**Background**

Research groups want to test household and laboratory tasks in rooms made for people. They need a dual-arm mobile manipulator: a wheeled base, a lift tower, two seven-axis arms with grippers, and a camera head. Programmers work beside it all day.

**Goals**

- Pick from the floor 300 mm ahead of the base, fingers down, and from a shelf 1.6 m high, fingers level.
- Grasp objects up to 80 mm wide and 1.2 kg in each hand. Each tool face carries 5 kg, tool included, at full reach.
- Drive at 1.2 m/s, climb 1:12 ramps and roll over 5 mm floor strips.
- Run for 3.5 h at a mean draw of 300 W, from a 48 V supply.
- See both hands at any lift height, and sense obstacles all round the base.
- Come to rest within 1 m of an emergency stop. Arms, lift and grip hold when power fails.
- A person held by the robot can be freed while its drives are off.

**Constraints**

- 50 robots a year; a premium product.
- Passes an 800 mm doorway with its arms hanging, and is at most 1.8 m high with the head at its highest.
- At most 140 kg.
- Tool faces to ISO 9409-1-40-4-M6.
- The charging docks have two contacts, one 37 mm above the other, centred 120 mm above the floor.
- Where the lift closes on fixed parts at its ends of travel, 25 mm stays free for a finger (ISO 13854).
- No cable outside the arms.
- The battery changes without lifting the robot, and a failed joint drive without scrapping the arm.
- Dry rooms, 10 to 35 °C.

# The design

**1. Floor and shelf set the arm and the lift**

The links are 256 mm from shoulder to elbow, 210 to the wrist and 144 to the tool face; the fingertips are 186 further. For a floor pick the wrist stands 144 + 186 = 330 mm up. With the shoulders at 465 mm it reaches √(466² − 135²) = 446 mm forward, which is 404 mm ahead of the base. For the shelf the shoulders rise to 1365 mm. Shoulders fixed halfway, at 915 mm, would need a drop of 585 mm from a 466 mm arm. So the shoulders must travel, and 900 mm leaves both picks reach to spare.

**2. One lift stage, on a screw**

A telescopic column would be shorter when lowered, but needs a second set of guides. A single stage already fits: the mast tops out at 1602 mm.

Carriage and head (about 7 kg), two arms (7.5 kg each) and two 5 kg loads weigh 32 kg, or 314 N. A 1.27 N m servo on a 10 mm lead gives 2π × 1.27 / 0.010 × 0.9 = 720 N. A belt would be lighter, but if it tears, the motor's brake holds nothing. With the screw, the brake sees only 314 × 0.010 / 2π = 0.50 N m.

Each stretched arm brings 5 kg at 0.845 m and itself at about 0.35 m to the rails. With the head that makes some 140 N m. Four blocks, 100 mm apart in height on two 20 mm rails, take 700 N each, far below such a block's rating. Two 60 x 70 mm extruded uprights carry the rails; that moment bends them about 0.7 mm at the top, before the joints give.

**3. Drive wheels that stay down on a ramp**

Two 170 mm hub motors steer by their speed difference. With four fixed castors the wheels would hang: when the axle is at the foot of a 1:12 ramp, the front castors are already 21 mm up, which lifts the axle 11 mm. So each wheel shares a steel rocker with its rear castor. The pivot is 150 mm behind the axle and 144 mm ahead of the castor's contact, so the load splits about evenly. The ramp asks for 3° of droop; the rocker has 4°, and 6° of bump.

Climbing takes 124 × 9.81 × 0.083 = 101 N plus rolling drag. The motors give 2 × 10 / 0.085 = 235 N, and their brakes hold 188 N.

**4. Three joint sizes**

| Joint | 5 kg at the flange + links | Rated | Brake |
|---|---|---|---|
| Shoulder, two axes | 30 + 13 N m | 60 | 90 |
| Upper-arm roll, elbow | 17 + 4 | 30 | 90 |
| Forearm roll, wrist, tool roll | 7 + 0.5 | 10 | 25 |

Link weights are estimates. The large motor gives 0.8 N m × 100 × 0.75 = 60 N m through its strain-wave gear. One size throughout would simplify stock, but large drives at the three outer joints add at least 1.6 kg, and so about 7 N m at the shoulder.

Each drive is a cartridge: housing, frameless motor, gear with crossed-roller output bearing, brake, two encoders and drive board. It slides into its link and is held by radial screws under a silicone band. At 120 N m peak, ten M3 screws on a 36 mm radius carry 330 N each. A failed cartridge comes out whole.

**5. Leads through the middle**

Hollow shafts carry a 24 V bus, signals and the wrist camera's lead through tubes of 8.5 or 6.5 mm bore. The power plugs are straight and 2.8 mm across, so they pass one after another. Each link stores a service loop, so the next cartridge is plugged while still outside. An energy chain feeds the moving carriage.

**6. Links with a curved inside**

The wire passage bends through each link's neck, where no cutter can follow. At 100 of each kind a year, dies would not pay. The links are therefore sand-cast in A356 round a core, with 4 mm walls in the neck, and milled only at both ends.

**7. Hands and head**

In each gripper a pinion drives two opposed racks, 45 mm a jaw. The 0.9 N m gear motor on a 7.2 mm pitch radius gives 62 N a jaw. Soft TPU fingers wrap round what they press.

The head rides on the carriage, so it keeps its view of the hands. Its camera lies wholly ahead of the tilt axis and so passes the mast at any tilt. Two flat lidars sit at opposite corners, in the gap under the deck.

**8. Stopping and letting go**

The stop button makes the drives brake under control, then close their brakes; the drive supply drops after 1.2 s. At 1.5 m/s² the base stops from 1.2 m/s in 0.48 m. Held buttons, on a supply that stays on, open the brakes of either arm or of the wheels. A released arm sinks, at some 30° a second with its rated load, so it must be held. The lift has no such button, since its load would fall, and the grippers have none either.

Instead, a bent 8 mm key turns the lift's screw by hand, against the closed brake. The brake's 1.5 N m and the load's 0.56 take about 10 N at the end of the key's 200 mm arm. Its short arm, 44 mm, passes under the top lidar. The screw therefore ends level with the top plate; if it ended at its top bearing, it would lie 56 mm deep, out of the key's reach. Between the lidar's lead and a guard post the key swings almost half a turn. Its hexagon fits anew only every 60°, so each stroke gains a third of a turn and moves the carriage 3.3 mm. The key comes with the robot, in a stick-on holder for the tower's rear (neither is in the model yet), and the stop button stays pressed while it is in use.

**Making, at 50 a year**

- Plates and covers: laser-cut, covers also bent. No tooling, so holes can move between batches.
- Floor plate and rockers: S235 steel, low down, where weight steadies the robot. Tower plates: 6061-T6.
- Uprights: 6063-T6 extrusion; rail face, rib and ends are milled in one setting, so the rail stands square to the ends.
- Shoulder bars, bridge, gripper bodies: milled 6061-T6.
- Cartridge housings and covers: turned 6061-T6; rotor shafts: turned and ground 42CrMo4.
- Head brackets, caps, camera mounts: sintered PA12, for shapes with little load.
- Fingers: moulded TPU.
- Bought: motors, gears, brakes, bearings, rails, ball screw, castors, battery, converters, computer, cameras, lidars, wireless stop, the lift's key and its holder.

**Assembly and service**

1. Build and test each cartridge on the bench.
2. Build each arm outward from its root: plug, slide in, screw, band, coil the loop.
3. Fit battery guides, castors, rockers, posts, skirts and lid to the floor plate.
4. Build the tower on its deck. Run the carriage to line up the rails, then ream and dowel the uprights.
5. Lower the tower onto the posts; add electronics, covers, shoulder bars, head and arms.
6. Slide in the battery. Four screws in the rear door release it again.

**Check against the brief**

One need is still missed, freeing a person from the grippers, and no robot is released until it is met.

- Floor and shelf: met; 404 mm ahead at the floor, and √(466² − 235²) = 402 mm from shoulder to wrist at the shelf.
- Grasp: 90 mm, met. Fingers are rated at 1.4 kg; to be tested.
- Tool load: met for 5 kg at the tool face, with 7.6 of the wrist's 10 N m. A centre 40 mm further out makes 9.5, which the weighed links must confirm; beyond that the wrist is the limit.
- Speed: met, 1.2 m/s with arms in. With a hand out past the base, or in reverse, it is held to 0.5 m/s.
- Ramp: motor force and rocker travel suffice; grip is to be tested. Arms held out unload the drive wheels, so a slippery ramp is taken with arms drawn in. The controller enforces that on every ramp, which it knows from the wheel driver's inertial unit.
- 5 mm strips: to be tested. It needs a rolling start, and the unsprung rockers pass on the shock.
- Running time: 48 × 24 / 300 = 3.8 h, met on paper while the battery is new. With a tenth of its capacity gone it misses 3.5 h, so a larger one must go in.
- Views: the head tilts from 75° down to 45° up, and each flat lidar watches the two sides at its corner; blind angles of both to be tested.
- Stop within 1 m: 0.48 m and what the delay adds, if the tyres grip, which isn't shown. Braking takes 124 × 1.5 = 186 N at the drive wheels while weight shifts to the front castors. The friction needed has to be worked out with the lift raised; a slippery floor is to be tested. The fixed stop button is on the tower's rear, away from the hands but out of reach from the front. The arms sweep every place within reach from there, so whoever works in front carries a second one, wireless. Its receiver, on the top plate, acts within 0.3 s of a press or of a lost signal, and the relay is allowed 0.05 s more. At 1.2 m/s that adds 0.42 m, which makes 0.90 m. From 1.5 m/s it would be 1.28 m, so the controller holds the wheels to 1.2.
- Holding without power: arms, lift, grippers and wheels have spring-applied brakes. Met at the shoulder (90 N m against 43) and the joints beyond, the lift (1.5 against 0.50) and the wheels (188 N against 101); the grippers' brake torque must be asked of the maker.
- Freeing a person: met at arms and wheels, and at the lift once its key and holder are added; missed at the grippers. Each gripper must get a held lever that opens its brake, which the model doesn't have yet. The lever's way through the gripper's body has to be worked out; whether the jaws then push apart by hand has to be tested, and what they hold may drop.
- Doorway: met, 663 mm with the wrist cameras turned outward.
- Height: met, 1602 mm.
- Mass: 124 kg, an estimate to be weighed.
- Finger gaps: met with the buffers unpressed; 25 mm at the bridge, 27 at the hoods, 31 over the deck. The bridge has none to spare, so the buffers must grow by what they give under load, still to be worked out.
- Tool face: met, four M6 on a 40 mm circle. Dock: met, contacts 37 mm apart, centred at 120.
- Hidden arm cables, battery and joint exchange: met, by hollow shafts, rear door and cartridges.
- Rooms at 35 °C: joint temperatures to be tested.
- Price: not costed.

design.py (build123d, millimetres) builds the pieces and their assembly, and ends with product, the parts list, where each made piece names the folder of its shop programs. Its other words: bodies: what moves as one, the first standing still; joins: how the copies of a body hold; joints: a tree, each at 0 in the pose drawn; stops: copies that meet at the end of a range; couples: gears, screws, belts and cables; rolls: how it runs on the floor; cables: drawn only; order: each copy with the way it comes from, and how far; show: about six seconds of the product at work; along: threaded on before the wire is fixed; yearly: how many are made in a year; spec: the ratings, loads, sizes and flows of such a product; drives: what moves each axis; tools: tool points with their payload; tolerances: datums, sizes and fits that matter, by piece. Part 1 of 5:

FILE: design.py
"""Dual-arm mobile manipulator: a wheeled base, a lift tower, two seven-axis arms with grippers, and a camera head.

The robot faces -x, and its left arm is at -y.
"""
import math
from collections import defaultdict
from functools import cache
from types import SimpleNamespace as Sizes

from build123d import *


# ---------------------------------------------------------------- sizes of the arms
ARM_X, ARM_Y, ARM_Z = -138, 218, 1265  # middle of an arm's foot
TO_SHOULDER, UPPER_ARM, FOREARM, TO_FLANGE = 175, 256, 210, 144
SEAMS = {1: 71, 3: 152, 5: 128, 7: 114}  # output face of each roll joint, from the foot or the bend joint before it
POSE = {"left": (5.3, -88.5, -2.5, -3, -165, -2, 175), "right": (-58, -61.4, -8.8, 65, -84.5, 76, -166)}
LIMITS = (178, 130, 178, 135, 178, 128, 360)
FOOT_D, FOOT_T, FOOT_BOLTS, FOOT_OPENING, DOWEL_AT = 97, 5, (58, 35), 58, 34
GAP = 0.5  # between two links
BAND_W, BAND_T, BAND_AT = 6.2, 0.7, 6  # groove of a band, and its middle from the link's end
SPIGOT, WEB, PILOT = 10.5, 5, 0.8  # output flange: height, web and pilot
CAP_T, CAP_LEDGE = 2, 3
PLAY = 0.04  # comes off a spigot that slides into its bore
TIGHT = 0.01  # goes onto a bearing's pressed seat; on the rotor shaft that is k5
DRIVE_FIT = 0.04  # goes onto a pressed seat that carries torque, and onto a bronze bush
DOWEL_SLOT = (1, 0.02)  # a dowel's room along its slot, and across it
RATIO = 100
SIX, TEN = range(0, 360, 60), [a for a in range(0, 360, 30) if a % 180 != 90]  # radial screws; none stands where a neck would hide it
# A seam is centred by its bore and held by its radial screws. One dowel, tight in the link and loose in its notch, lets it go together one way only
SEAM_PIN, SEAM_NOTCH, SEAM_ANGLE = (4, 6), (4.3, 3.5), 15
SEAM_SCREWS, SEAM_HEAD, RING_THREAD = (6, 8), {2.5: 4.7, 3: 5.5}, 4  # their length into an outer ring and into a flange; ISO 14581 heads; the ring's tapped depth
NECK_CLOCK = 60  # in a neck the cartridge is turned so far, which keeps its plugs from the scoop
SHOULDER = 0.5  # step in a link's bore, on which the cartridge's outer ring stops

# Joint cartridges, in three sizes. z runs back from the output face
LARGE = Sizes(name="large", outer=80, d=72, ring=12, reducer=21, race=57, hub=20, bolts=44, bolt=4, bolt_l=12, stator=60, gap_d=38, winding=23, tie_l=35,
              radial=TEN, seam=3, dowel=(4, 10), side=16, cap=68, cap_at=41.5, cap_screw=25, rated=60, peak=120, speed=180, motor="0.8 N m", grams=(150, 105, 95, 22, 48, 215, 62))
MEDIUM = Sizes(name="medium", outer=70, d=62, ring=11, reducer=18, race=48, hub=20, bolts=36, bolt=3, bolt_l=10, stator=50, gap_d=32, winding=19, tie_l=30,
               radial=SIX, seam=3, dowel=(3, 8), side=13, cap=60, cap_at=34, cap_screw=20, rated=30, peak=60, speed=225, motor="0.4 N m", grams=(92, 68, 62, 15, 30, 125, 36))
SMALL = Sizes(name="small", outer=58, d=50, ring=10.5, reducer=15, race=37, hub=16, bolts=26, bolt=3, bolt_l=10, stator=38, gap_d=27, winding=15, tie_l=25,
              radial=SIX, seam=2.5, dowel=(3, 8), side=13, cap=50, cap_at=30.5, cap_screw=16, rated=10, peak=25, speed=225, motor="0.14 N m", grams=(66, 32, 36, 8, 16, 52, 17))
# The rear end of a cartridge comes in two sizes: bearing, shaft, wire tube and its bearing, hub, brake, posts, board, encoder rings, ring nut, and phase wires with their pads
WIDE = Sizes(name="wide", bearing="6802", shaft=15, race=17.9, seat=24, bore=11, tube=10, steady=("6700", 15, 4), hexagon=22, brake=(50, 13), posts=46, post=15,
             board=54, encoder=(20, 33), nut=18, lead=2.3, pad_hole=2.15, torque="0.9 N m", grams=(112, 10))
NARROW = Sizes(name="narrow", bearing="6801", shaft=12, race=14.9, seat=21, bore=9, tube=8, steady=("MR128", 12, 3.5), hexagon=17, brake=(38, 9), posts=34, post=11,
               board=44, encoder=(16, 28), nut=14, lead=1.6, pad_hole=1.15, torque="0.25 N m", grams=(38, 4))
BEARING_W, COVER_T, EAR_T, BOARD_T = 5, 2.5, 1.5, 1.6
BRAKE_PLATE, BRAKE_DISC, BRAKE_AIR = 1.2, 2, 0.15
ENCODER_T, ENCODER_GAP = 1, 1.3  # the motor's ring runs so far under the board, and the output's so far over it: each chip sees only its own
# Both rings are glued to carriers that screw off, so that board and brake can be changed: a nut on the rotor's hub, and a hub on the wire tube
FINE_PITCH, NUT_L, NUT_RELIEF = 0.5, 3.5, 1
TUBE_WALL, TUBE_END, TUBE_NOSE = 0.75, 2, 1.3  # the tube ends so far behind the board, in a plain nose that stops in the hub
HUB_PILOT, HUB_LIP, SPANNER_HOLE = 1, 0.9, 1.5
CORD, CORD_GROOVE = 1, (1.4, 0.75)  # O-ring, and its groove in the circular spline
for _rear in (WIDE, NARROW):
    _rear.hole = _rear.tube + 3.5  # in the board
    _rear.pads = _rear.posts - 0.6  # circle of the phase wires
    _rear.plugs = _rear.board - 7.4
    _rear.hub = EAR_T + _rear.post - ENCODER_GAP  # end of the rotor's hub, from the motor cover
    _rear.spanner = _rear.encoder[0] - 3.5  # between the pin spanner's holes in the encoder hub
    _rear.stub = _rear.hub - _rear.steady[2] - 1  # end of the rotor shaft, likewise
for _s, _rear in ((LARGE, WIDE), (MEDIUM, WIDE), (SMALL, NARROW)):
    _s.rear = _rear
    _s.inner = _s.ring - 3.5  # width of the output bearing's inner ring
    _s.housing = _s.reducer + _s.winding + 4  # end of the stator housing
    _s.cover = _s.housing + COVER_T
    _s.iron = (_s.reducer + 6, _s.cover - 7.5)  # the motor's laminations and magnets
    _s.board = _s.cover + EAR_T + _rear.post
    _s.body = _s.d - 2 * SHOULDER - 0.2  # all that lies behind the outer ring
    _s.ties = _s.d - 6.5
JOINT_NAMES = ("shoulder roll", "shoulder bend", "upper arm roll", "elbow", "forearm roll", "wrist bend", "tool roll")
JOINTS = {1: LARGE, 2: LARGE, 3: MEDIUM, 4: MEDIUM, 5: SMALL, 6: SMALL, 7: SMALL}
POST_ANGLES, TIE_ANGLES, PHASE_ANGLES, COIL_ANGLES = (0, 115, 245), (60, 180, 300), (160, 180, 200), (-19, 19)
BUS_IN, BUS_OUT = (-36, -62, -90), (36, 62, 90)  # on a drive board: the plugs for 24 V, its return and the signals
SOCKET_HOLE, SOCKET_D, SOCKET_L = 3, 3.6, 2.4  # an angled power socket: its hole in the board, and its barrel, which looks toward the axis
PLUG_H, PLUG_D, PLUG_L, PLUG_PINS, PIN_L = 4.5, 2.8, 4, {"Plus": 2, "Return": 2.3}, 3.2  # its straight plug: height over the board, crimp and pin
CAP_ANGLES, DOWEL_ANGLES = (30, 210), (90, 270)
RADIAL_SINK = 0.15  # the radial screws lie this far under their band

# Cast links. y is the bend axis and z the roll axis. dome: end of the barrel, with its corner radius; the neck leans by lean and
# narrows to the radius waist between the two heights of flare; the scoop starts at that height, with that slope, and ends at y = throat.
LINKS = {
    1: Sizes(name="Shoulder link", length=TO_SHOULDER - SEAMS[1], dome=72, corner=20, lean=23, waist=35, flare=(95, 10), scoop=83, slope=1.4, throat=11),
    2: Sizes(name="Upper arm", length=SEAMS[3] - GAP, dome=47, corner=14, lean=14, waist=34, flare=(95, 16), scoop=83, slope=1.8, throat=18),
    3: Sizes(name="Elbow link", length=UPPER_ARM - SEAMS[3], dome=68, corner=18, lean=26, waist=33, flare=(95, 14), scoop=87, slope=1.5, throat=13),
    4: Sizes(name="Forearm", length=SEAMS[5] - GAP, dome=40, corner=14, lean=13, waist=29, flare=(75, 18), scoop=66, slope=1.8, throat=18),
    5: Sizes(name="Wrist link", length=FOREARM - SEAMS[5], dome=54, corner=19, lean=21, waist=26, flare=(73, 14), scoop=64, slope=1.5, throat=13),
    6: Sizes(name="Hand link", length=SEAMS[7] - GAP, dome=36, corner=13, lean=11, waist=24, flare=(62, 12), scoop=59, slope=1.8, throat=18),
}
for _k, _l in LINKS.items():
    _l.disc = _k % 2 == 0  # a flat disc with a cap on the bend joint's output; the others carry that joint in a barrel
    _l.bend, _l.roll = (JOINTS[_k], JOINTS[_k + 1]) if _l.disc else (JOINTS[_k + 1], JOINTS[_k])
    _l.face = _l.bend.side if _l.disc else GAP - _l.bend.side
    _l.depth = _l.roll.cover + 3 if _l.disc else SPIGOT  # of the bore at the roll end
    _l.relief = _l.roll.board + 3 if _l.disc and _l.roll is SMALL else 0  # the scoop closes in on a small cartridge's board, and is milled clear to this depth
CROWN = 100  # a scoop falls away to both sides by x * x / CROWN
WALL, BLEND, STOCK = 4, 18, 1.5

# Tool end and gripper. z runs on from the tool flange; the jaws move along x, and the camera is at -y
TOOL_L, TOOL_WALL, BUTTON, BUTTON_AT = TO_FLANGE - SEAMS[7], 6, 13, 21.5
TOOL_BOLTS, TOOL_PILOT, TOOL_PIN = 40, 25, (6, 12)  # ISO 9409-1-40-4-M6
GRIP_L, GRIP_W = 92, 60
MOUNT_T, ADAPTER_T, BODY_H, BASE_H = 9, 6, 50, 18
BODY_Z = MOUNT_T + ADAPTER_T
BASE_Z = BODY_Z + BODY_H
BODY_BOLTS, SIDE_SCREWS, SIDE_SCREW_Z = (68, 53), 56, 5
GRIP_POCKET, SLOT_FLOOR = 11, 20  # in the gripper base: the motor's seat and the rails' seat
MINI_RAIL, MINI_Y, MINI_BLOCK, MINI_HOLES, MINI_H = 84, 19, 39.9, (16, 15), 10  # MGN9H miniature guide
MINI_SECTION, MINI_SCREWS, JAW_EDGE, JAW_ENDS = (9, 6.5), 60, 31, (-32, 46)
ADAPTER_BOSS, MOUNT_SCREWS = (52, 40), [(-10, -24), (10, 24)]  # the adapter reaches through the nylon camera mount, and bears on the flange itself
SEAM_X, SEAM_W = 34, 0.8  # on the gripper body's long sides, and along a jaw
MODULE, TEETH, PINION_T, RACK_T, JAW_T = 0.8, 18, 4.5, 5, 8
PITCH_R = MODULE * TEETH / 2
STROKE = 45  # of one jaw
RACK_Z = BASE_Z + SLOT_FLOOR + MINI_H
FINGER_Z, FINGER_L, FINGER_ROOT, FINGER_W = RACK_Z + RACK_T + JAW_T + 0.5, 77, 32, 22
FINGER_SCREWS, FINGER_SCREW_Z, FINGER_DRAFT = (-7, -25), 6, 0.75
SLEEVE, SLEEVE_HEAD = (4.5, 18.5), (7, 1)  # steel sleeves take the screws' force through the soft finger
OPENING = {"left": 0, "right": 37}  # of each jaw
ROOF, ROOF_TILT, ROOF_L, ROOF_T = (-53, -51), 7, 61, 4  # of the camera mount: its inner top edge, and how it falls from there
WRIST_CAMERA, CAMERA_HOLES = (76, 26, 24), 45

# ---------------------------------------------------------------- sizes of the base
BASE_L, BASE_W, CORNER = 696, 488, 42
SKIRT_Z, SKIRT_H, SHEET, BEND_R, FLANGE = 30, 180, 2, 2, 22
FLOOR_Z, FLOOR_T = SKIRT_Z + SHEET, 6
FLOOR_TOP, LID_Z, LID_T = FLOOR_Z + FLOOR_T, SKIRT_Z + SKIRT_H, 3
DECK_TOP, DECK_T, DECK_R = 264, 8, 45
DECK_Z = DECK_TOP - DECK_T
POST_D, POSTS = 30, [(x, y) for x in (-125, 40, 190) for y in (-100, 100)]
SIDE_SKIRT_SCREWS, END_SKIRT_SCREWS, SKIRT_INSET = (-200, 0, 200), (-70, 70), 14
LIGHT_W, LIGHT_H = 10, 80
CHARGER, CHARGER_Z, CONTACT, CONTACT_PITCH, CHARGER_SCREWS = (100, 80, 6), 120, (76, 19, 3), 37, (88, 68)
CONTACT_SLEEVE, CONTACT_COLLAR = (7, 4), (9, 3)  # a brass sleeve takes a contact's current and its screw's force through the plate
CONTACT_LUG = (8, 0.8, 16)  # the lead's ring terminal, between sleeve and nut: eye, thickness, and length from the screw
CAMERA_SLOT, CAMERA_SLOT_Z = (76, 12), 189
BASE_CAMERA, BASE_LENSES = (90, 25, 26), (-25, 0, 25)  # it hangs from the front skirt's flange, centred on the slot and 0.5 behind it
CAMERA_INSET, CAMERA_DROP = SHEET + 0.5 + BASE_CAMERA[1] / 2, LID_Z - SHEET - CAMERA_SLOT_Z - BASE_CAMERA[2] / 2
SCANNERS, SCANNER_HOLES = [(-292, -190), (292, 190)], 40
LOOM, LOOM_HOLE = (50, 0), 37  # where the cables rise from the base into the tower
# Running gear. On each side a rocker shares the load between drive wheel and rear castor, so that the wheel keeps its grip on ramps and sills. The rockers' axis
# is the body's rear tipping line
WHEEL_D, WHEEL_W, WHEEL_Y, HUB_BOLTS = 170, 50, 190, 36
AXLE_Z = WHEEL_D / 2
ROCKER_T, ROCKER_Y, TAIL_H, TAIL_SCREWS = 16, 151, 24, 80
ROCKER_SWING, ROCKER_HEELS = (-4, 6), ((-162, -138), (37, 49))  # the drive wheel's droop and bump, and the heel that ends each, from the pivot
PIVOT_X, PIVOT_Z, PIVOT_D, PIVOT_L, PIVOT_BUSH = 150, 120, 16, 40, (20, 16, 24, 2)  # a bush's seat and length, and its flange
PIVOT_BLOCK, PIVOT_BOLTS, PIVOT_DOWELS, PIVOT_PIN = (-60, 22), (-38, 0), (-52, 14), (6, 16)  # along x from the pivot; the dowels set the wheel's toe
CASTOR_X, TAIL_X = 279, 272  # front and rear castors
CASTOR_D, CASTOR_H, CASTOR_TRAIL, CASTOR_HOLES = 80, 107, 22, (46, 46)
CASTOR_WELLS, SEAT_T, SEAT_BOLTS, SKIRT_FOOT = {-CASTOR_X: 132, TAIL_X: 150}, 6, 55, 106  # an end skirt's foot stops short of the castors
# The battery is a drawer in the rear skirt: it slides between two guides into its socket, and four screws hold its door
BATTERY, BATTERY_PLAY, GUIDE_T, SOCKET, SOCKET_PINS, SOCKET_SCREWS = (250, 160, 146), 2, 6, (24, 64, 44), 48, 76
BATTERY_X = BASE_L / 2 - BATTERY[0]
POLE_PIN, POLES = (5, 8), [(24, 35), (8, 35), (-8, 35), (-24, 9), (-24, 35)]  # plus, two returns, and the charge port's minus and plus
DOOR, DOOR_SCREWS, HANDLE_SCREWS = (202, 164), (184, 100), (96, 44)
DOOR_Z = FLOOR_TOP + BATTERY[2] / 2
SERVO_WELL = 92  # the lift servo comes out through the floor
SWITCH_Y, SWITCH_Z = (124, 168), 184  # main switch and fuse

# ---------------------------------------------------------------- sizes of the tower
TOWER_W, TOWER_FRONT, TOWER_BACK, TOWER_FOOT = 278, -166, 160, 253
PANEL_TOP, HOOD_TOP, SLOT_TOP = 1488, 1493, 1417
FLARE, FLARE_R = (524, 802), 300
FRONT_SLOT, HOOD_GAP, SIDE_SLOT = 88, 120, (-150, -80)
TOP_Z, TOP_T = 1470, 8
RAIL_X, RAIL_Y = SIDE_SLOT[1] + SHEET, 100  # the uprights' front faces
UPRIGHT, UPRIGHT_PORTS, UPRIGHT_DOWELS = (60, 70), (38, 40), [(-24, -29), (24, 29)]
RAIL_W, RAIL_RIB = 20, (5, 3)  # a rail lies on a milled face, against a milled rib
UPRIGHT_X, UPRIGHT_L = RAIL_X + UPRIGHT[0] / 2, TOP_Z - DECK_TOP
RAIL_Z, RAIL_L, RAIL_PITCH = 275, 1120, 60  # 20 mm profile rail
RAIL_SCREWS = range(20, RAIL_L, RAIL_PITCH)
BLOCK_H, BLOCK_HOLES, BLOCK_Z = 30, (32, 36), (1134, 1234)
PANEL_SCREW_Y, PANEL_SCREWS = 126, (290, 350, 590, 870, 1150, 1440)
REAR_SCREWS = (300, 440, 890, 1160, 1440)
TAB_SCREWS, HOOD_SCREWS = [(-148, 68), (-148, 113)], [(-130, 112), (-96, 112)]
LIFT, LEAD = (-800, 100), 10
FINGER_GAP = 25  # ISO 13854: the carriage stays so far from bridge and hoods
SCREW_X, SCREW_FOOT, SUPPORT_BOLTS, SERVO_BOLTS = RAIL_X, 222, 50, 70  # 20 mm ball screw, FK15 support, 60 mm servo
SCREW_TOP, SCREW_KEY = TOP_Z + TOP_T, (8, 10)  # a bent key turns the screw by hand from above the top plate: its hexagon's width and depth
RECEIVER_AT, RECEIVER_LEAD = (40, 0), (60, 25)  # the wireless stop's receiver on the top plate, and the hole for its lead
BELL_H, SERVO_SHAFT = 66, 30
BRIDGE_Z, BRIDGE_T, BRIDGE_BOSS, BRIDGE_EAR, BRIDGE_SCREWS = 1410, 18, 42, (5, 12), 14  # its ears: thickness, and how far they hang down
BRIDGE_SCREW_Z = BRIDGE_Z + (BRIDGE_T - BRIDGE_EAR[1]) / 2
BUFFER_H, BUFFER_Y = 35, 58
PLATE_T, PLATE_W = 12, 244  # carriage plate
PLATE_X = RAIL_X - BLOCK_H - PLATE_T
PLATE_Z = (DECK_TOP + BUFFER_H - LIFT[0], TOP_Z - BUFFER_H - LIFT[1])
NUT_Z, NUT_BLOCK, NUT_BOLTS, NUT_BLOCK_SCREWS = 1170, (56, 72, 40), 47, (54, 20)
BAR_H, BAR_T, BAR_Y, BAR_STEP, BAR_SCREWS, BAR_SPARE = 50, 33, (58, 311), 125, (72, 102), (278, 298)
BAR_DOWELS, LAP_PIN = (93, 36), (5, 7, 6)  # two dowels hold the arm's torque in the lap: how far out and apart they stand; their holes' size, and depth in plate and bar
BAR_NOSE = 8  # radius on the front edge of its outer end
BAR_PAD, BAR_POCKET = (70, 16), (FOOT_OPENING - 2, 12)  # a round pad shuts the arm's foot, with room for the first joint's plugs
BAR_GROOVE, BAR_LID_T = 14, 3  # the leads' way along its back, under a flush lid
BAR_LID_SCREWS = [(BAR_STEP - ARM_Y + 25, z) for z in (-12.5, 12.5)] + [(16, 0)]
SENSOR_X, SENSOR_Z = -66, (372, 440, 1308)  # the outer two sense the nut housing just before the carriage meets a buffer; the middle one slows it
SENSOR_LEAD, LEAD_HOLE = (52, SENSOR_Z[-1]), 12
CHAIN_Y, CHAIN_X, CHAIN_BOX_Z, FIXED_BOX_Z = 50, -36, 1245, 830
BOARD_X, BOARD_Z, BOARD_W, BOARD_SHEET, BOARD_SCREWS = RAIL_X + UPRIGHT[0], (330, 1330), 260, 5, (345, 850, 1315)  # electronics panel
STOP_Z, FAN_Z, FAN_HOLES = 1080, 1330, 71.5  # on the rear cover
RELEASES = [(-90, 1180), (90, 1180), (0, 920)]  # buttons (y, z) that open the brakes of left arm, right arm and wheels while they are held
GUARD_X, GUARD_Z, GUARD, GUARD_POSTS, LIDAR_HOLES = -110, 1576, (69, 110, 5), (43, 92), (36, 48)
# Bought electrical units, each with a screw ear at both ends: width, length, height, grams, place on the panel (y, z)
UNITS = {
    "Contactor": ("DC contactor 48 V 60 A, 12 V coil", 44, 64, 58, 210, [(-92, 410), (-36, 410)]),
    "Safety relay": ("two-channel safety relay 12 V 3 W, three instant contacts, two delayed by 1.2 s, and a signal output", 24, 96, 84, 160, [(24, 420)]),
    "Terminal block": ("fused distribution block 48 V 60 A", 50, 80, 40, 180, [(88, 420)]),
    "Arm converter": ("DC-DC converter 48 V to 24 V 500 W", 98, 160, 38, 760, [(-62, 600), (62, 600)]),
    "Logic converter": ("DC-DC converter 48 V to 12 V 150 W", 50, 100, 32, 260, [(-100, 775)]),
    "Release converter": ("DC-DC converter 48 V to 24 V 60 W", 50, 100, 32, 220, [(100, 775)]),
    "Lift driver": ("servo driver 48 V 30 A with brake output and two-channel safe stop input (SS1)", 70, 110, 34, 330, [(-30, 775)]),
    "Arm controller": ("arm controller 24 V 8 W, with two-channel safe stop input (SS1), 15 A bus fuse, brake chopper, dynamic braking relay, terminated CAN and Ethernet",
                       80, 110, 35, 280, [(-60, 945), (60, 945)]),
    "Network switch": ("8-port Ethernet switch 12 V 5 W, with passive power over Ethernet", 94, 70, 28, 240, [(-60, 1080)]),
    "USB hub": ("7-port USB hub 12 V 10 W", 90, 46, 22, 120, [(60, 1080)]),
    "Computer": ("GPU computer 64 GB, 12 V 60 W, with fan, CAN, two GMSL2 inputs and a serial port", 110, 110, 72, 880, [(0, 1220)]),
    "Wheel driver": ("two-axis hub motor driver 48 V 2 x 15 A with two-channel safe stop input (SS1), two brake outputs, a release input and an inertial unit", 64, 130, 36, 420, []),
    "Stop receiver": ("wireless stop button to carry, with receiver 12 V 2 W, whose two safe contacts open within 0.3 s of a press or of a lost signal", 60, 100, 20, 160, []),
}
EAR, UNIT_FOOT, WHEEL_DRIVER_AT = 12, 1.5, (-182, 0)

# ---------------------------------------------------------------- sizes of the head
MAST_X, MAST_T, MAST_W, MAST_Z, MAST_WINDOW = -179, 8, 74, (1116, 1502), (44, 1335, 1492)
NECK_Z, NECK, NECK_BOLTS = 1257, (64, 54), (48, 36)
CHEST_X, CHEST_Z, CHEST_T, CHEST_SCREW_Z, MAST_SCREWS = -220, 1163, 6, 1152, 44
HOLDER_Z, HOLDER_T, HOLDER_SCREW_Z = 1284, 8, (1298, 1320)
PAN_X, PAN_SERVO, HORN_T, HORN_BOLTS = -243, (51, 21.4, 36), 4, 12
PAN_Z = HOLDER_Z + HOLDER_T + PAN_SERVO[2] + HORN_T
YOKE_T, TILT_X, TILT_Z, TILT_SERVO = 5, -231, 1402, (20, 32, 40)  # the camera lies wholly before the tilt axis, and so passes the mast at any tilt
PAN, TILT, LOOK_DOWN = 80, (-3, 117), 72  # it tilts from 75 down to 45 up
HEAD_CAMERA, HEAD_CAMERA_AT = (65, 110, 30), (-43.5, 4.5)  # its size, and the middle of its underside from the tilt axis (x, z)
HEAD_LOOP, HEAD_LOOP_AT, HEAD_LOOP_PITCH = 14, (-2.5, 1362), 6  # the head's leads lie in one loose turn of this radius in the mast's window (y, z)
CRADLE_X, HEAD_SCREW_X, MICROPHONES = (-47, -10), -35, (-36, -21)

# ---------------------------------------------------------------- drawing aids
X, Y, Z = Vector(1, 0, 0), Vector(0, 1, 0), Vector(0, 0, 1)
PITCH = {2.5: 0.45, 3: 0.5, 4: 0.7, 5: 0.8, 6: 1, 8: 1.25, 12: 1.75}
CLEAR = {2.5: 2.9, 3: 3.4, 4: 4.5, 5: 5.5, 6: 6.6, 8: 9}
COUNTERBORE = {3: 6.5, 4: 8, 5: 10, 6: 11}
SUNK_HEAD = {2.5: 4.7, 3: 6.72, 4: 8.96, 5: 11.2, 6: 13.44, 8: 17.92}  # ISO 10642; M2.5: ISO 14581
ON_FLOOR = (Align.CENTER, Align.CENTER, Align.MIN)
CORNERS = (45, 135, 225, 315)
HOLES = []


def outline(points, plane=Plane.XZ):
    """A sketch through corners (u, v), or (u, v, radius) where they are round."""
    with BuildSketch(plane) as sketch:
        with BuildLine():
            Polyline(*[p[:2] for p in points], close=True)
        make_face()
        for u, v, *radius in points:
            if radius and radius[0]:
                fillet(sketch.vertices().sort_by_distance((u, v, 0))[0], radius[0])
    return sketch.sketch


def rectangle(w, h, radius=0, at=(0, 0), plane=Plane.XY):
    return outline([(at[0] + a * w / 2, at[1] + b * h / 2, radius) for a, b in ((-1, -1), (1, -1), (1, 1), (-1, 1))], plane)


def slots(d, points, plane=Plane.XY):
    """Slots for dowels of that size, along the plane's second axis."""
    with BuildSketch(plane) as sketch, Locations(*points):
        SlotCenterToCenter(DOWEL_SLOT[0], d + DOWEL_SLOT[1], 90)
    return sketch.sketch


def folded(line, plane, radius=BEND_R):
    """The section of a bent sheet whose outside follows the line; the metal lies to the left of it."""
    ways = [(Vector(b) - Vector(a)).normalized() for a, b in zip(line, line[1:])]
    outside, inside = [], []
    for point, before, after in zip(line, [ways[0], *ways], [*ways, ways[-1]]):
        turn = before.cross(after).Z
        across = Vector(point) + Z.cross(before + after) * (SHEET / (1 + before.dot(after)))
        radii = (0, 0) if abs(turn) < 1e-9 else (radius + SHEET, radius) if turn > 0 else (radius, radius + SHEET)
        outside.append((*point, radii[0]))
        inside.append((across.X, across.Y, radii[1]))
    return outline(outside + inside[::-1], plane)


def block(x, y, z, mode=Mode.ADD):
    """A block between two values along each axis."""
    with Locations((sum(x) / 2, sum(y) / 2, sum(z) / 2)):
        Box(abs(x[1] - x[0]), abs(y[1] - y[0]), abs(z[1] - z[0]), mode=mode)


def ring(bore, d, z0, z1):
    """The section of a plain ring, to be revolved."""
    return outline([(bore / 2, z0), (d / 2, z0), (d / 2, z1), (bore / 2, z1)])


def both(half):
    return (-half, half)


def grid(size, at=(0, 0)):
    return [(at[0] + a, at[1] + b) for a in both(size[0] / 2) for b in both(size[1] / 2)]


def circle(d, angles, at=(0, 0)):
    return [(at[0] + d / 2 * math.cos(math.radians(a)), at[1] + d / 2 * math.sin(math.radians(a))) for a in angles]


def on(way, level, points):
    """Places on a face that looks along way, at that level; points give the two other coordinates, in the order x, y, z."""
    k = [abs(v) for v in way].index(1)
    return [Location(Plane((*p[:k], level, *p[k:]), z_dir=way)) for p in points]


def radial(d, z, angles):
    return [Rot(0, 0, a) * Pos(d / 2, 0, z) * Rot(0, 90, 0) for a in angles]


def bore(places, profile):
    """Takes out a round hole of that (diameter, depth) profile under each place."""
    points = [(0, 0, -profile[0][1]), *[(d / 2, 0, -z) for d, z in profile if d], (0, 0, -profile[-1][1])]
    cutter = Solid.revolve(Face(Wire.make_polygon(points)), 360, Axis.Z)
    add([place * cutter for place in places], mode=Mode.SUBTRACT)
    HOLES.extend((place, profile) for place in places)


def drill(places, d, depth):
    bore(places, [(d, 0), (d, depth)])


def ream(places, d, depth):
    """A blind dowel hole, with the drill's point."""
    bore(places, [(d, 0), (d, depth), (0, depth + 0.3 * d)])


def tap(places, d, depth):
    """A blind tapped hole, drilled on past its thread."""
    core, floor = d - PITCH[d], depth + 2 * PITCH[d]
    bore(places, [(d, 0), (d, depth), (core, depth), (core, floor), (0, floor + 0.3 * core)])


def counterbore(places, d, head, depth):
    bore(places, [(COUNTERBORE[d], 0), (COUNTERBORE[d], head), (CLEAR[d], head), (CLEAR[d], depth)])


def countersink(places, d, depth, under=0, heads=SUNK_HEAD):
    """With under, the head lies so far below a round surface."""
    head = heads[d] + 2 * under
    bore(places, [(head + 2 * under, -under), (CLEAR[d], (head - CLEAR[d]) / 2), (CLEAR[d], depth)])


def tapped(places, d, depth):
    """A bought unit's tapped holes, as the product lists them."""
    return [{"male": False, "d": d, "pitch": PITCH[d], "from": tuple(p.position), "to": tuple((p * Pos(0, 0, -depth)).position)} for p in places]


# ---------------------------------------------------------------- standard parts
CAP_HEADS = {2.5: (4.5, 2), 3: (5.5, 2.5), 4: (7, 3), 5: (8.5, 4), 6: (10, 5), 8: (13, 6)}  # head, key
NUTS = {4: (7, 3.2)}
CLINCH = {3: (4.2, 6.3, 1.5), 4: (5.4, 7.9, 2)}  # self-clinching nut: shank, body, height


def hexagon(flats, z):
    return outline(circle(flats / math.cos(math.pi / 6), SIX), Plane.XY.offset(z))


@cache
def make_screw(kind, d, length):
    """Cap screw ISO 4762, button screw ISO 7380, or countersunk screw."""
    head, key = CAP_HEADS[d]
    if kind == "Screw":
        top, rim = d, [(d / 2, 0), (head / 2, 0), (head / 2, 0.9 * d), (head / 2 - 0.1 * d, d)]
    elif kind == "Button screw":
        top, rim, key = 0.55 * d, [(d / 2, 0), (0.95 * d, 0), (0.95 * d, 0.08 * d), (0.86 * d, 0.22 * d), (0.42 * d, 0.55 * d)], 0.62 * d
    else:
        head = (SEAM_HEAD if kind == "Seam screw" else SUNK_HEAD)[d]
        top, rim, key = 0, [(d / 2, (d - head) / 2), (head / 2, 0)], 0.62 * d
    with BuildPart() as screw:
        revolve(outline([(0, -length), (0.38 * d, -length), (d / 2, 0.12 * d - length), *rim, (0, top)]), Axis.Z)
        extrude(hexagon(key, top), -0.4 * d, mode=Mode.SUBTRACT)
    return screw.part


def make_nut(d):
    with BuildPart() as nut:
        extrude(hexagon(NUTS[d][0], 0), NUTS[d][1])
        Hole(d / 2)
    return nut.part


def make_dowel(d, length):
    with BuildPart() as dowel:
        revolve(outline([(0, 0), (0.4 * d, 0), (d / 2, 0.1 * d), (d / 2, length - 0.1 * d), (0.4 * d, length), (0, length)]), Axis.Z)
    return dowel.part


def make_seam_dowel():
    """Its tapped end, by which it is pulled, is z = 0."""
    d, length = SEAM_PIN[0] + TIGHT, SEAM_PIN[1]
    with BuildPart() as dowel:
        revolve(outline([(0, -length), (0.4 * d, -length), (d / 2, 0.1 * d - length), (d / 2, -0.2), (d / 2 - 0.2, 0), (1, 0), (1, -4), (0, -4)]), Axis.Z)
    return dowel.part


def make_clinch_nut(d):
    shank, body, height = CLINCH[d]
    with BuildPart() as nut:
        revolve(outline([(d / 2, -0.9), (shank / 2, -0.9), (shank / 2, 0), (body / 2, 0), (body / 2, height), (d / 2, height)]), Axis.Z)
    return nut.part


def make_bearing_ring(seat, track, width):
    """One ring of a ball bearing, from its seat to the balls' track."""
    r, middle = track / 2, width / 2
    with BuildPart() as bearing_ring:
        revolve(outline([(seat / 2, 0), (r, 0), (r, middle - 1), (r - 0.5, middle), (r, middle + 1), (r, width), (seat / 2, width)]), Axis.Z)
    return bearing_ring.part


@cache
def make_ring(bore, d, length):
    """Spacers, collars, bands, tubes and bushes."""
    with BuildPart() as plain:
        revolve(ring(bore, d, 0, length), Axis.Z)
    return plain.part


# ---------------------------------------------------------------- sculpted links
def blend(a, b, width):
    """The nearer of two surfaces, with a fillet of that width between them."""
    h = max(width - abs(a - b), 0) / width
    return min(a, b) - h ** 3 * width / 6


def ease(u):
    u = min(max(u, 0), 1)
    return u * u * (3 - 2 * u)


def off_neck(link, x, y, z):
    """How far a point is outside the neck: a leaning tube, scooped on one side to pass the other link."""
    r = link.roll.outer / 2
    u = ease((link.flare[0] - z) / (link.flare[0] - link.flare[1]))
    tube = math.hypot(x, y - link.lean * u, max(8 - z, 0) * 1.3) - r - (link.waist - r) * u
    ramp = (link.slope * (link.scoop - z) - r - y) / math.hypot(1, link.slope)
    return -blend(-tube, -blend(ramp, link.throat - y, 30) - x * x / CROWN, 14)


def off_link(link, x, y, z):
    """How far a point is outside the link: its domed barrel, blended into the neck."""
    r = math.hypot(x, z)
    a, b = r - link.bend.outer / 2 + link.corner, y - link.dome + link.corner + r * r / 500
    barrel = math.hypot(max(a, 0), max(b, 0)) + min(max(a, b), 0) - link.corner
    both = blend(barrel, off_neck(link, x, y, z), 3 + (BLEND - 3) * ease((y - link.face) / 16))
    return -blend(-both, link.bend.cap_at + 2 - y - x * x / 600, 8) if link.disc else both


def off_passage(link, x, y, z):
    """How far a point is outside the cored passage in the neck, which narrows to leave stock in the bore."""
    wall = WALL + (STOCK + SHOULDER * link.disc) * ease((z - link.length + link.depth + 12) / 10)
    inside = off_neck(link, x, y, z) + wall
    return -blend(-inside, link.bend.cap_at - WALL - y - x * x / 600, 6) if link.disc else inside


def reach(off, start, way):
    """The point at which a line from inside meets the surface."""
    at = lambda s: (start[0] + s * way[0], start[1] + s * way[1], start[2] + s * way[2])
    near, far = 0, 1.5
    while off(*at(far)) < 0:
        near, far = far, far + 1.5
    for _ in range(16):
        middle = (near + far) / 2
        near, far = (middle, far) if off(*at(middle)) < 0 else (near, middle)
    return Vector(at(near))


def section(off, a, b, points=20):
    """Half the outline in the plane through a and b, which lie on the parting."""
    centre, half = (a + b) / 2, (b - a) / 2
    high = reach(off, tuple(centre), (1, 0, 0)).X
    ways = [(Vector(high * math.sin(t), 0, 0) - half * math.cos(t)).normalized() for t in (math.pi * k / points for k in range(1, points))]
    rim = [a, *(reach(off, tuple(centre), tuple(w)) for w in ways), b]
    ends = [Vector((rim[1] - a).length, 0, 0), Vector(-(rim[-2] - b).length, 0, 0)]
    return Edge.make_spline(rim, ends, parameters=list(range(points + 1)), scale=False)


def lofted(sections):
    """The solid through half sections and their mirror images."""
    half = Shell.make_loft([Wire([edge]) for edge in sections]).face()
    ends = [Face(Wire([edge, edge.mirror(Plane.YZ)])) for edge in (sections[0], sections[-1])]
    return Solid(Shell([half, half.mirror(Plane.YZ), *ends]))


def flank(off, y, z, hand, top):
    """The link's outline on the parting, from the barrel's mouth to the height top, as a function of the share of its length."""
    def onto(y, z):
        for _ in range(4):
            d = off(0, y, z)
            gy, gz = (off(0, y + 0.01, z) - d) / 0.01, (off(0, y, z + 0.01) - d) / 0.01
            y, z = y - d * gy / (gy * gy + gz * gz), z - d * gz / (gy * gy + gz * gz)
        return y, z, math.atan2(gz, gy) - hand * math.pi / 2
    line = [onto(y, z)]
    while line[-1][1] < top:
        y, z, turn = line[-1]
        line.append(onto(y + 0.5 * math.cos(turn), z + 0.5 * math.sin(turn)))
    line[-1] = onto(line[-1][0], top)

    def at(share):
        k, part = divmod(min(share, 1 - 1e-9) * (len(line) - 1), 1)
        return Vector(0, *onto(*(p + (q - p) * part for p, q in zip(line[int(k)][:2], line[int(k) + 1][:2])))[:2])
    return at


@cache
def skin(number, rows=40):
    """The outside of a link, 4 longer at both ends: one loft through sections that fan round the inside of the bend."""
    link = LINKS[number]
    off = lambda x, y, z: off_link(link, x, y, z)
    inner, outer = (flank(off, link.face - 4, hand * link.bend.outer / 2, hand, link.length + 4) for hand in (1, -1))
    lag, power = (0.1, 3.5) if link.disc else (0.55, 3)
    shares = [k / rows for k in range(rows + 1)]
    return lofted([section(off, inner(lag * f + (1 - lag) * f ** power), outer(f)) for f in shares])


@cache
def passage(number, rows=22):
    """The cored way through the neck, from inside the barrel to past the roll end."""
    link = LINKS[number]
    off = lambda x, y, z: off_passage(link, x, y, z)
    low, high, wires = 14, link.length + 8, []
    for z in (low + (high - low) * k / rows for k in range(rows + 1)):
        y = min(range(-10, 50), key=lambda y: off(0, y, z))
        wires.append(section(off, reach(off, (0, y, z), (0, -1, 0)), reach(off, (0, y, z), (0, 1, 0)), 12))
    return lofted(wires)


# ---------------------------------------------------------------- joint cartridge
def race(s, play):
    """The crossed rollers' track between the two rings of the output bearing."""
    r, middle = s.race / 2 + play, s.inner / 2
    return [(r, middle - 1), (r + 0.6, middle), (r, middle + 1)]


def radial_seats(s, z):
    return radial(s.outer - 2 * BAND_T, z, s.radial)


def outer_ring_holes(s):
    return radial(s.d - PLAY, GAP + BAND_AT, s.radial)


def seam_pins(d, z, turn=0, hand=1):
    """The dowel hole of a seam, in a piece that is turned against the cartridge, or also turned over."""
    return radial(d, z, [turn + hand * SEAM_ANGLE])


def seam_holes(s, place, z, *clocking):
    """The holes through the wall under a band: the seats of its screws, and its dowel."""
    countersink([place * p for p in radial_seats(s, z)], s.seam, 3.6, RADIAL_SINK, SEAM_HEAD)
    drill([place * p for p in seam_pins(s.outer - 2 * BAND_T, z, *clocking)], SEAM_PIN[0], 3.6)


def output_holes(s):
    return on(-Z, 0, circle(s.bolts, SIX))


def dowel_holes(s):
    """Two dowels share the output's torque with its six screws. The pilot centres the flange or link, so there they stand in radial slots."""
    return on(-Z, 0, circle(s.bolts, DOWEL_ANGLES))


def tie_holes(s, z, way=Z):
    return on(way, z, circle(s.ties, TIE_ANGLES))


def post_holes(rear, z):
    return on(Z, z, circle(rear.posts, POST_ANGLES))


def make_outer_ring(s):
    with BuildPart() as outer:
        r = (s.d - PLAY) / 2
        revolve(outline([(s.race / 2, GAP), *race(s, 0), (s.race / 2, s.ring), (r, s.ring), (r, GAP)]), Axis.Z)
        drill(outer_ring_holes(s), s.seam, RING_THREAD)
        drill(seam_pins(s.d - PLAY, GAP + BAND_AT), *SEAM_NOTCH)
    return outer.part


def make_inner_ring(s):
    with BuildPart() as inner:
        r = s.race / 2 - 0.05
        revolve(outline([(s.hub / 2, 0), (r, 0), *race(s, -0.05), (r, s.inner), (s.hub / 2, s.inner)]), Axis.Z)
        drill(output_holes(s), s.bolt, s.inner)
        drill(dowel_holes(s), s.dowel[0], s.dowel[1] / 2)
    return inner.part


def make_circular_spline(s):
    with BuildPart() as spline:
        revolve(ring(s.race - 2, s.body, s.ring, s.reducer), Axis.Z)
        revolve(ring(s.race + CORD - CORD_GROOVE[0], s.race + CORD + CORD_GROOVE[0], s.reducer - CORD_GROOVE[1], s.reducer), Axis.Z, mode=Mode.SUBTRACT)
        drill(tie_holes(s, s.reducer), 2.5, s.reducer - s.ring)
    return spline.part


def make_o_ring(s):
    with BuildPart() as seal:
        Torus((s.race + CORD) / 2, CORD / 2)
    return seal.part


def make_flexspline(s):
    with BuildPart() as cup:
        tube, r, floor, rim = s.rear.tube / 2 + 0.01, s.race / 2 - 1.1, s.inner + 0.6, s.reducer - 1.3
        revolve(outline([(tube - 0.5, 1), (s.hub / 2, 1), (s.hub / 2, floor), (r, floor), (r, rim), (r - 0.6, rim), (r - 0.6, floor + 0.6), (tube, floor + 0.6),
                         (tube, 2), (tube - 0.5, 2)]), Axis.Z)
    return cup.part


def make_wave_generator(s):
    with BuildPart() as cam:
        seat, r, front, back = s.rear.shaft / 2 - 0.25, s.race / 2 - 1.8, s.inner + 2, s.reducer - 1.3
        revolve(outline([(seat, front), (seat + 2, front), (seat + 2, back - 2), (r - 4, back - 2), (r - 4, s.ring), (r, s.ring), (r, back), (seat, back)]), Axis.Z)
    return cam.part


def make_stator_housing(s):
    with BuildPart() as housing:
        seat, r, front, pilot, stator = (s.rear.seat - TIGHT) / 2, s.body / 2, s.reducer, s.race / 2 - 1 - PLAY / 2, s.stator / 2
        wall = front + BEARING_W
        revolve(outline([(seat - 1, front - 1), (pilot - 0.3, front - 1), (pilot, front - 0.7), (pilot, front), (r - 0.5, front), (r, front + 0.5),
                         (r, s.housing - 0.5), (r - 0.5, s.housing), (stator + 0.4, s.housing), (stator, s.housing - 0.4), (stator, s.iron[0]),
                         (stator - 0.6, s.iron[0]), (stator - 0.6, wall), (seat + 0.3, wall), (seat, wall - 0.3), (seat, front), (seat - 1, front)]), Axis.Z)
        revolve(ring(s.rear.seat + 3, s.stator - 1.2, front + 2, wall), Axis.Z, mode=Mode.SUBTRACT)  # room for the end windings
        drill(tie_holes(s, s.housing), CLEAR[2.5], s.housing - front)
    return housing.part


def make_stator(s):
    with BuildPart() as stator:
        r, inner, (a, b) = s.stator / 2 - 0.03, s.gap_d / 2, s.iron
        front, back = s.reducer + 2.5, s.reducer + 2.5 + s.winding
        revolve(outline([(inner + 0.3, front), (r - 1.2, front), (r - 1.2, a), (r, a), (r, b), (r - 1.2, b), (r - 1.2, back), (inner + 0.3, back),
                         (inner + 0.3, b), (inner, b), (inner, a), (inner + 0.3, a)]), Axis.Z)
    return stator.part


def make_rotor(s):
    with BuildPart() as magnets:
        revolve(ring(s.rear.shaft + 2.56, s.gap_d - 1, *s.iron), Axis.Z)
    return magnets.part


def make_rotor_shaft(s):
    with BuildPart() as shaft:
        hole, r = s.rear.bore / 2, (s.rear.shaft + TIGHT) / 2
        end, middle = (s.rear.shaft - 0.5 + DRIVE_FIT) / 2, s.rear.shaft / 2 + 1.25
        front, cam, a, b, brake, back = s.inner + 2, s.reducer - 1.3, s.reducer + BEARING_W, s.cover - 6.5, s.cover, s.cover + s.rear.stub
        revolve(outline([(hole, front), (end - 0.3, front), (end, front + 0.3), (end, cam), (r, cam), (r, a), (middle, a), (middle, b), (r, b), (r, brake),
                         (end, brake), (end, back - 0.3), (end - 0.3, back), (hole, back)]), Axis.Z)
    return shaft.part


def make_bearing_inner_ring(rear):
    return make_bearing_ring(rear.shaft, rear.race, BEARING_W)


def make_bearing_outer_ring(rear):
    return make_bearing_ring(rear.seat, rear.race + 0.1, BEARING_W)


def make_wave_washer(rear):
    """Its three waves, 1.5 high when free, press the rear bearing forward; it is drawn flat"""
    return make_ring(rear.seat - 4.4, rear.seat - 0.4, 0.5)


def make_motor_cover(s):
    with BuildPart() as cover:
        seat, r, pilot, front, floor = s.rear.seat / 2 + 0.01, s.body / 2, (s.stator - PLAY) / 2, s.cover - 6.5, s.cover - 1
        boss = s.rear.seat / 2 + 1.5
        revolve(outline([(seat + 0.3, front), (boss, front), (boss, s.housing - 1), (pilot - 0.3, s.housing - 1), (pilot, s.housing - 0.7), (pilot, s.housing),
                         (r, s.housing), (r, s.cover - 0.4), (r - 0.4, s.cover), (seat - 1.3, s.cover), (seat - 1.3, floor), (seat, floor), (seat, front + 0.3)]), Axis.Z)
        drill(tie_holes(s, s.cover), CLEAR[2.5], COVER_T)
        drill(post_holes(s.rear, s.cover), 2.5, COVER_T + 1)
        drill(on(Z, s.cover, circle(s.rear.pads, PHASE_ANGLES)), s.rear.lead + 0.5, COVER_T + 1)  # one for each phase wire
    return cover.part


def make_rotor_hub(rear):
    """z runs from the motor cover. Its hexagon drives the brake disc; it carries the ring nut, and the sealed bearing that steadies the wire tube and shuts the grease in."""
    with BuildPart() as hub:
        shaft, web, seat, thread, stop = rear.shaft / 2 - 0.25, rear.tube / 2 + 1.2, rear.steady[1] / 2 + 0.01, rear.nut / 2, rear.hub - NUT_L
        extrude(hexagon(rear.hexagon, 1), stop - 1)
        revolve(outline([(0, stop), (thread - 0.35, stop), (thread - 0.35, stop + NUT_RELIEF), (thread, stop + NUT_RELIEF), (thread, rear.hub - 0.35), (thread - 0.35, rear.hub),
                         (0, rear.hub)]), Axis.Z)
        revolve(outline([(0, 1), (shaft + 0.3, 1), (shaft, 1.3), (shaft, rear.stub), (web, rear.stub), (web, rear.stub + 1), (seat, rear.stub + 1), (seat, rear.hub - 0.3),
                         (seat + 0.3, rear.hub), (0, rear.hub)]), Axis.Z, mode=Mode.SUBTRACT)
    return hub.part


def make_ring_nut(rear):
    """It screws onto the rotor's hub, against its hexagon, and carries the motor's encoder ring."""
    with BuildPart() as nut:
        spigot = (rear.encoder[0] - PLAY) / 2
        extrude(hexagon(rear.hexagon, 0), NUT_L - ENCODER_T)
        revolve(outline([(0, 0), (spigot, 0), (spigot, NUT_L - 0.3), (spigot - 0.3, NUT_L), (0, NUT_L)]), Axis.Z)
        revolve(ring(0, rear.nut, 0, NUT_L), Axis.Z, mode=Mode.SUBTRACT)
    return nut.part


def make_brake(rear):
    """Its springs clamp the disc between armature and foot plate. It is notched for the posts and the phase wires."""
    (d, length), hole = rear.brake, rear.hexagon / math.cos(math.pi / 6) + 1
    with BuildPart() as brake:
        revolve(ring(hole, d, 0, length), Axis.Z)
        revolve(ring(0, rear.posts - 7, BRAKE_PLATE, BRAKE_PLATE + BRAKE_DISC + BRAKE_AIR), Axis.Z, mode=Mode.SUBTRACT)
        for floor, start, angles, width in ((EAR_T, rear.posts, POST_ANGLES, 6.4), (0, rear.pads, PHASE_ANGLES, rear.lead + 0.8)):
            with BuildSketch(Plane.XY.offset(floor)):
                with Locations(*(Rot(0, 0, a) * Pos(start / 2 + 3, 0) for a in angles)):
                    SlotCenterToCenter(6, width)
            extrude(amount=length, mode=Mode.SUBTRACT)
        drill(post_holes(rear, EAR_T), 2.7, EAR_T)
    return brake.part


def make_brake_disc(rear):
    """It floats on the rotor's hub."""
    with BuildPart() as disc:
        revolve(ring(0, rear.posts - 7.8, BRAKE_PLATE + BRAKE_AIR / 2, BRAKE_PLATE + BRAKE_AIR / 2 + BRAKE_DISC), Axis.Z)
        extrude(hexagon(rear.hexagon + 0.06, 0), rear.brake[1], mode=Mode.SUBTRACT)
    return disc.part


def make_encoder_ring(rear):
    return make_ring(*rear.encoder, ENCODER_T)


def make_tube_bearing_inner_ring(rear):
    return make_bearing_ring(rear.tube, rear.tube + 2, rear.steady[2])


def make_tube_bearing_outer_ring(rear):
    return make_bearing_ring(rear.steady[1], rear.tube + 2.1, rear.steady[2])

def make_wire_tube(s):
    """z is the cartridge's. Its rear end has a fine thread for the encoder hub."""
    with BuildPart() as tube:
        hole, r, nose, end = s.rear.tube / 2 - TUBE_WALL, (s.rear.tube - PLAY / 2) / 2, s.rear.tube / 2 - 0.35, s.board + BOARD_T + TUBE_END
        revolve(outline([(hole, 2), (r, 2), (r, end - TUBE_NOSE - 0.3), (nose, end - TUBE_NOSE), (nose, end), (hole, end)]), Axis.Z)
    return tube.part


HUB_THREAD = (-BOARD_T, TUBE_END - 1.6 * FINE_PITCH)  # from the board's back


def make_encoder_hub(rear):
    """z runs from the board's back. A pilot centres it on the wire tube, and it screws on until its lip meets the tube's end. The lip rounds the mouth for the wires."""
    with BuildPart() as hub:
        r, spigot, flange, front, top = rear.tube / 2, (rear.encoder[0] - PLAY) / 2, ENCODER_GAP + ENCODER_T, -BOARD_T - HUB_PILOT, TUBE_END + HUB_LIP
        core, lip = r - FINE_PITCH / 2, r - TUBE_WALL
        revolve(outline([(r + 0.3, front), (r + 1.2, front), (r + 1.2, ENCODER_GAP), (spigot, ENCODER_GAP), (spigot, flange), (spigot + 1.5, flange), (spigot + 1.5, top, 0.3),
                         (lip, top, 0.8), (lip, TUBE_END), (core, TUBE_END), (core, HUB_THREAD[1]), (r, HUB_THREAD[1]), (r, front + 0.3)]), Axis.Z)
        drill(on(Z, top, circle(rear.spanner, (0, 180))), SPANNER_HOLE, top - ENCODER_GAP)
    return hub.part


def make_board_post(rear):
    with BuildPart() as post:
        extrude(hexagon(4, 0), rear.post)
        revolve(ring(0, 2.5, -5, 0), Axis.Z)
        drill(on(Z, rear.post, [(0, 0)]), 2.5, 6)
    return post.part


def plug_places(rear, pole):
    """The two power sockets of one pole, on the board's back; x points to the axis."""
    return [Rot(0, 0, angles[pole]) * Pos(rear.plugs / 2, 0, BOARD_T) * Rot(0, 0, 180) for angles in (BUS_IN, BUS_OUT)]


def make_drive_board(rear):
    with BuildPart() as board:
        revolve(ring(rear.hole, rear.board, 0, BOARD_T), Axis.Z)
        drill(post_holes(rear, BOARD_T), 2.7, BOARD_T)
        drill(on(Z, BOARD_T, circle(rear.pads, PHASE_ANGLES)), rear.pad_hole, BOARD_T)
        drill(plug_places(rear, 0) + plug_places(rear, 1), SOCKET_HOLE, BOARD_T)
    return board.part


PLUG_SEAT = Location(Plane((SOCKET_L, 0, PLUG_H), z_dir=X))  # the mouth of a power socket


def make_power_socket(pole):
    """An elbow that is soldered into the board."""
    r, tail = SOCKET_D / 2, SOCKET_HOLE / 2 - 0.05
    with BuildPart() as socket:
        revolve(outline([(0, -3.6), (tail, -3.6), (tail, 0), (r, 0), (r, PLUG_H + r, r - 0.2), (0, PLUG_H + r)]), Axis.Z)
        with Locations((0, 0, PLUG_H)):
            Cylinder(r - 0.1, SOCKET_L, rotation=(0, 90, 0), align=ON_FLOOR)
        drill([PLUG_SEAT], PLUG_PINS[pole], PIN_L + 0.2)
    return socket.part


def make_power_plug(pole):
    """A straight pin, crimped on in line with its lead, so that it passes a wire tube beside the other leads."""
    pin = PLUG_PINS[pole] / 2
    with BuildPart() as plug:
        revolve(outline([(0, -PIN_L), (pin - 0.3, -PIN_L), (pin, 0.3 - PIN_L), (pin, 0), (PLUG_D / 2, 0), (PLUG_D / 2, PLUG_L), (0, PLUG_L)]), Axis.Z)
    return plug.part


GAP_PAD, GAP_PAD_AT = (13, 5.5), (0, -20.5)


def make_gap_pad():
    """It leads the wide board's heat into the brake's body, and so into the motor cover and the link."""
    with BuildPart() as pad:
        extrude(rectangle(*GAP_PAD, at=GAP_PAD_AT), EAR_T + WIDE.post - WIDE.brake[1])
    return pad.part


def make_output_flange(s):
    with BuildPart() as flange:
        r, rim, pilot, hole = (s.d - PLAY) / 2, s.d / 2 - 8, (s.hub - PLAY) / 2, s.rear.tube / 2
        revolve(outline([(hole, PILOT), (pilot - 0.3, PILOT), (pilot, PILOT - 0.3), (pilot, 0), (r, 0), (r, 0.6 - SPIGOT), (r - 0.6, -SPIGOT), (rim, -SPIGOT),
                         (rim, -WEB), (hole + 1, -WEB), (hole, 1 - WEB)]), Axis.Z)
        drill(on(Z, 0, circle(s.bolts, SIX)), CLEAR[s.bolt], WEB)
        extrude(slots(s.dowel[0], circle(s.bolts, DOWEL_ANGLES)), -WEB, mode=Mode.SUBTRACT)
        tap(radial(s.d - PLAY, -BAND_AT, s.radial), s.seam, 7.2)  # drilled right through the rim
        ream(seam_pins(s.d - PLAY, -BAND_AT), *SEAM_NOTCH)
    return flange.part


def make_wire_bush(rear):
    """It lines the hole through which the cables leave a joint."""
    r = rear.tube / 2
    with BuildPart() as bush:
        revolve(outline([(r - 0.4, PILOT), (r - PLAY / 2, PILOT), (r - PLAY / 2, 0.9 - WEB), (r + 0.9, -WEB), (r + 0.4, -WEB), (r - 0.4, 0.8 - WEB)]), Axis.Z)
    return bush.part


def make_band(s):
    """Its groove holds it. It is cut from tube 3% smaller and stretched on, but drawn and made here as it sits"""
    return make_ring(s.outer - 2 * BAND_T, s.outer, BAND_W - 0.4)


# ---------------------------------------------------------------- links
def stepped(s, depth):
    """A link's bore as (radius, depth), from its lead-in: for a cartridge it has a shoulder."""
    r, stop = s.d / 2, s.ring - GAP
    return [(r + 0.5, 0), (r, 0.5)] + ([(r, stop), (r - SHOULDER, stop), (r - SHOULDER, depth)] if depth > SPIGOT else [(r, depth)])


def mouth(s, depth, out=8):
    """What is machined off a link's end for a cartridge or a flange: the face, the bore, and the band's groove. z points into the link."""
    outer = s.outer / 2
    return [revolve(section, Axis.Z, mode=Mode.PRIVATE) for section in (
        outline([(0, -out), (outer + 3, -out), (outer + 3, 0), *stepped(s, depth), (0, depth)]),
        ring(s.outer - 2 * BAND_T, s.outer + 2, BAND_AT - BAND_W / 2, BAND_AT + BAND_W / 2))]


def roll_end(link):
    return Pos(0, 0, link.length) * Rot(180, 0, 0)


def bend_end(link):
    return Pos(0, link.face, 0) * Rot(-90, 0, 0)


def barrel_room(link):
    """The cored room in a link's barrel or disc, along the bend axis from its face."""
    s = link.bend
    if link.disc:
        r = s.cap / 2 - CAP_LEDGE - STOCK
        return outline([(0, WEB + STOCK), (r, WEB + STOCK, 3), (r, s.cap_at - link.face + 8), (0, s.cap_at - link.face + 8)])
    r, top = s.d / 2 - SHOULDER, link.dome - link.face - WALL
    return outline([(0, -8), (r - STOCK, -8), (r - STOCK, s.cover + 5), (r, s.cover + 9), (r, top - r * r / 500, link.corner - WALL - SHOULDER), (r / 3, top - 0.3), (0, top - 0.3)])


def make_link(number):
    link = LINKS[number]
    s, end = link.bend, bend_end(link)
    with BuildPart() as casting:
        add(skin(number))
        add(end * revolve(barrel_room(link), Axis.Z, mode=Mode.PRIVATE), mode=Mode.SUBTRACT)
        add(passage(number), mode=Mode.SUBTRACT)
        add([roll_end(link) * cut for cut in mouth(link.roll, link.depth)], mode=Mode.SUBTRACT)
        if link.relief:
            add(roll_end(link) * revolve(ring(0, link.roll.rear.board + 3, 0, link.relief), Axis.Z, mode=Mode.PRIVATE), mode=Mode.SUBTRACT)
        clock = NECK_CLOCK * (number > 1)
        seam_holes(link.roll, roll_end(link), BAND_AT, *((180 + clock, 1) if link.disc else (180 - clock, -1)))
        if link.disc:
            cap, pilot, hole, well = s.cap_at - link.face - CAP_T, (s.hub - PLAY) / 2, s.rear.tube / 2, s.cap / 2 - CAP_LEDGE
            turned = outline([(0, -8), (s.outer / 2 + 1.5, -8), (s.outer / 2 + 1.5, 0), (pilot, 0), (pilot, -PILOT), (hole, -PILOT), (hole, WEB - 1), (hole + 1, WEB),
                              (well, WEB), (well, cap), (s.cap / 2 + 0.3, cap), (s.cap / 2 + 0.3, cap + 9), (0, cap + 9)])
            add(end * revolve(turned, Axis.Z, mode=Mode.PRIVATE), mode=Mode.SUBTRACT)
            drill([end * p for p in output_holes(s)], CLEAR[s.bolt], WEB)
            extrude(slots(s.dowel[0], circle(s.bolts, DOWEL_ANGLES), Plane(end)), WEB, mode=Mode.SUBTRACT)
            drill([end * p for p in on(-Z, 0, circle(s.bolts, CAP_ANGLES))], 2.5, WEB)
        else:
            add([end * cut for cut in mouth(s, s.cover + 3)], mode=Mode.SUBTRACT)
            seam_holes(s, end, BAND_AT, 180)
    return casting.part


def make_cap(s):
    """z runs from its outer face into the link."""
    height = s.cap_at - s.side - WEB
    with BuildPart() as cap:
        r = s.cap / 2
        revolve(outline([(0, 0), (r, 0, 0.8), (r, CAP_T), (r - CAP_LEDGE - 0.4, CAP_T), (r - CAP_LEDGE - 0.4, CAP_T + 1.5), (r - CAP_LEDGE - 1.9, CAP_T + 1.5),
                         (r - CAP_LEDGE - 1.9, CAP_T), (0, CAP_T)]), Axis.Z)
        places = circle(s.bolts, [-a for a in CAP_ANGLES])
        with Locations(*places):
            Cylinder(3, height, align=ON_FLOOR)
        countersink(on(-Z, 0, places), 2.5, height)
    return cap.part


def make_arm_root():
    s, top = LARGE, SEAMS[1] - GAP
    r, groove, floor = s.outer / 2, top - BAND_AT, top - s.cover - 3
    with BuildPart() as root:
        revolve(outline([(FOOT_OPENING / 2, 0), (FOOT_D / 2 - 0.5, 0), (FOOT_D / 2, 0.5), (FOOT_D / 2, FOOT_T - 1), (FOOT_D / 2 - 1, FOOT_T), (r, FOOT_T, 6),
                         (r, groove - BAND_W / 2), (r - BAND_T, groove - BAND_W / 2), (r - BAND_T, groove + BAND_W / 2), (r, groove + BAND_W / 2), (r, top),
                         *((u, top - v) for u, v in stepped(s, top - floor)), (FOOT_OPENING / 2, floor)]), Axis.Z)
        tap(on(-Z, 0, grid(FOOT_BOLTS[::-1])), 6, 11.5)
        drill(on(-Z, 0, [(0, y) for y in both(DOWEL_AT)]), 5, 7)  # dowels
        seam_holes(s, Location(), groove, 0, -1)
        extrude(rectangle(16, 5, 2.4, (0, 15), Plane.XZ.offset(r - 3)), 6, mode=Mode.SUBTRACT)  # the plug's seat
    return root.part


def make_root_plug():
    with BuildPart() as plug:
        extrude(rectangle(15.8, 4.8, 2.3), 2.6)
    return plug.part


def make_tool_flange():
    s = SMALL
    r = s.outer / 2
    with BuildPart() as flange:
        revolve(outline([(s.d / 2 + 0.5, 0), (r, 0), (r, BAND_AT - BAND_W / 2), (r - BAND_T, BAND_AT - BAND_W / 2), (r - BAND_T, BAND_AT + BAND_W / 2), (r, BAND_AT + BAND_W / 2),
                         (r, TOOL_L - 0.5), (r - 0.5, TOOL_L), (TOOL_PILOT / 2 + 0.4, TOOL_L), (TOOL_PILOT / 2, TOOL_L - 0.4), (TOOL_PILOT / 2, TOOL_L - TOOL_WALL), (15, TOOL_L - TOOL_WALL),
                         (15, SPIGOT), (s.d / 2, SPIGOT), (s.d / 2, 0.5)]), Axis.Z)
        tap(on(Z, TOOL_L, circle(TOOL_BOLTS, CORNERS)), 6, 11)
        ream(on(Z, TOOL_L, circle(TOOL_BOLTS, [180])), TOOL_PIN[0], 7.5)
        seam_holes(s, Location(), BAND_AT, -NECK_CLOCK, -1)
        extrude(rectangle(BUTTON + 0.1, BUTTON + 0.1, 2.2, (0, BUTTON_AT), Plane.YZ.offset(r - 3)), 4, mode=Mode.SUBTRACT)
        drill(on(X, r - 3, [(0, BUTTON_AT - 1)]), 5, 11.5)
    return flange.part


def make_button_bush():
    return make_ring(4, 5 - PLAY, 12)


def make_button():
    with BuildPart() as button:
        extrude(rectangle(BUTTON, BUTTON, 2.2), 4.5)
        fillet(button.faces().sort_by(Axis.Z)[-1].edges(), 1)
    return button.part
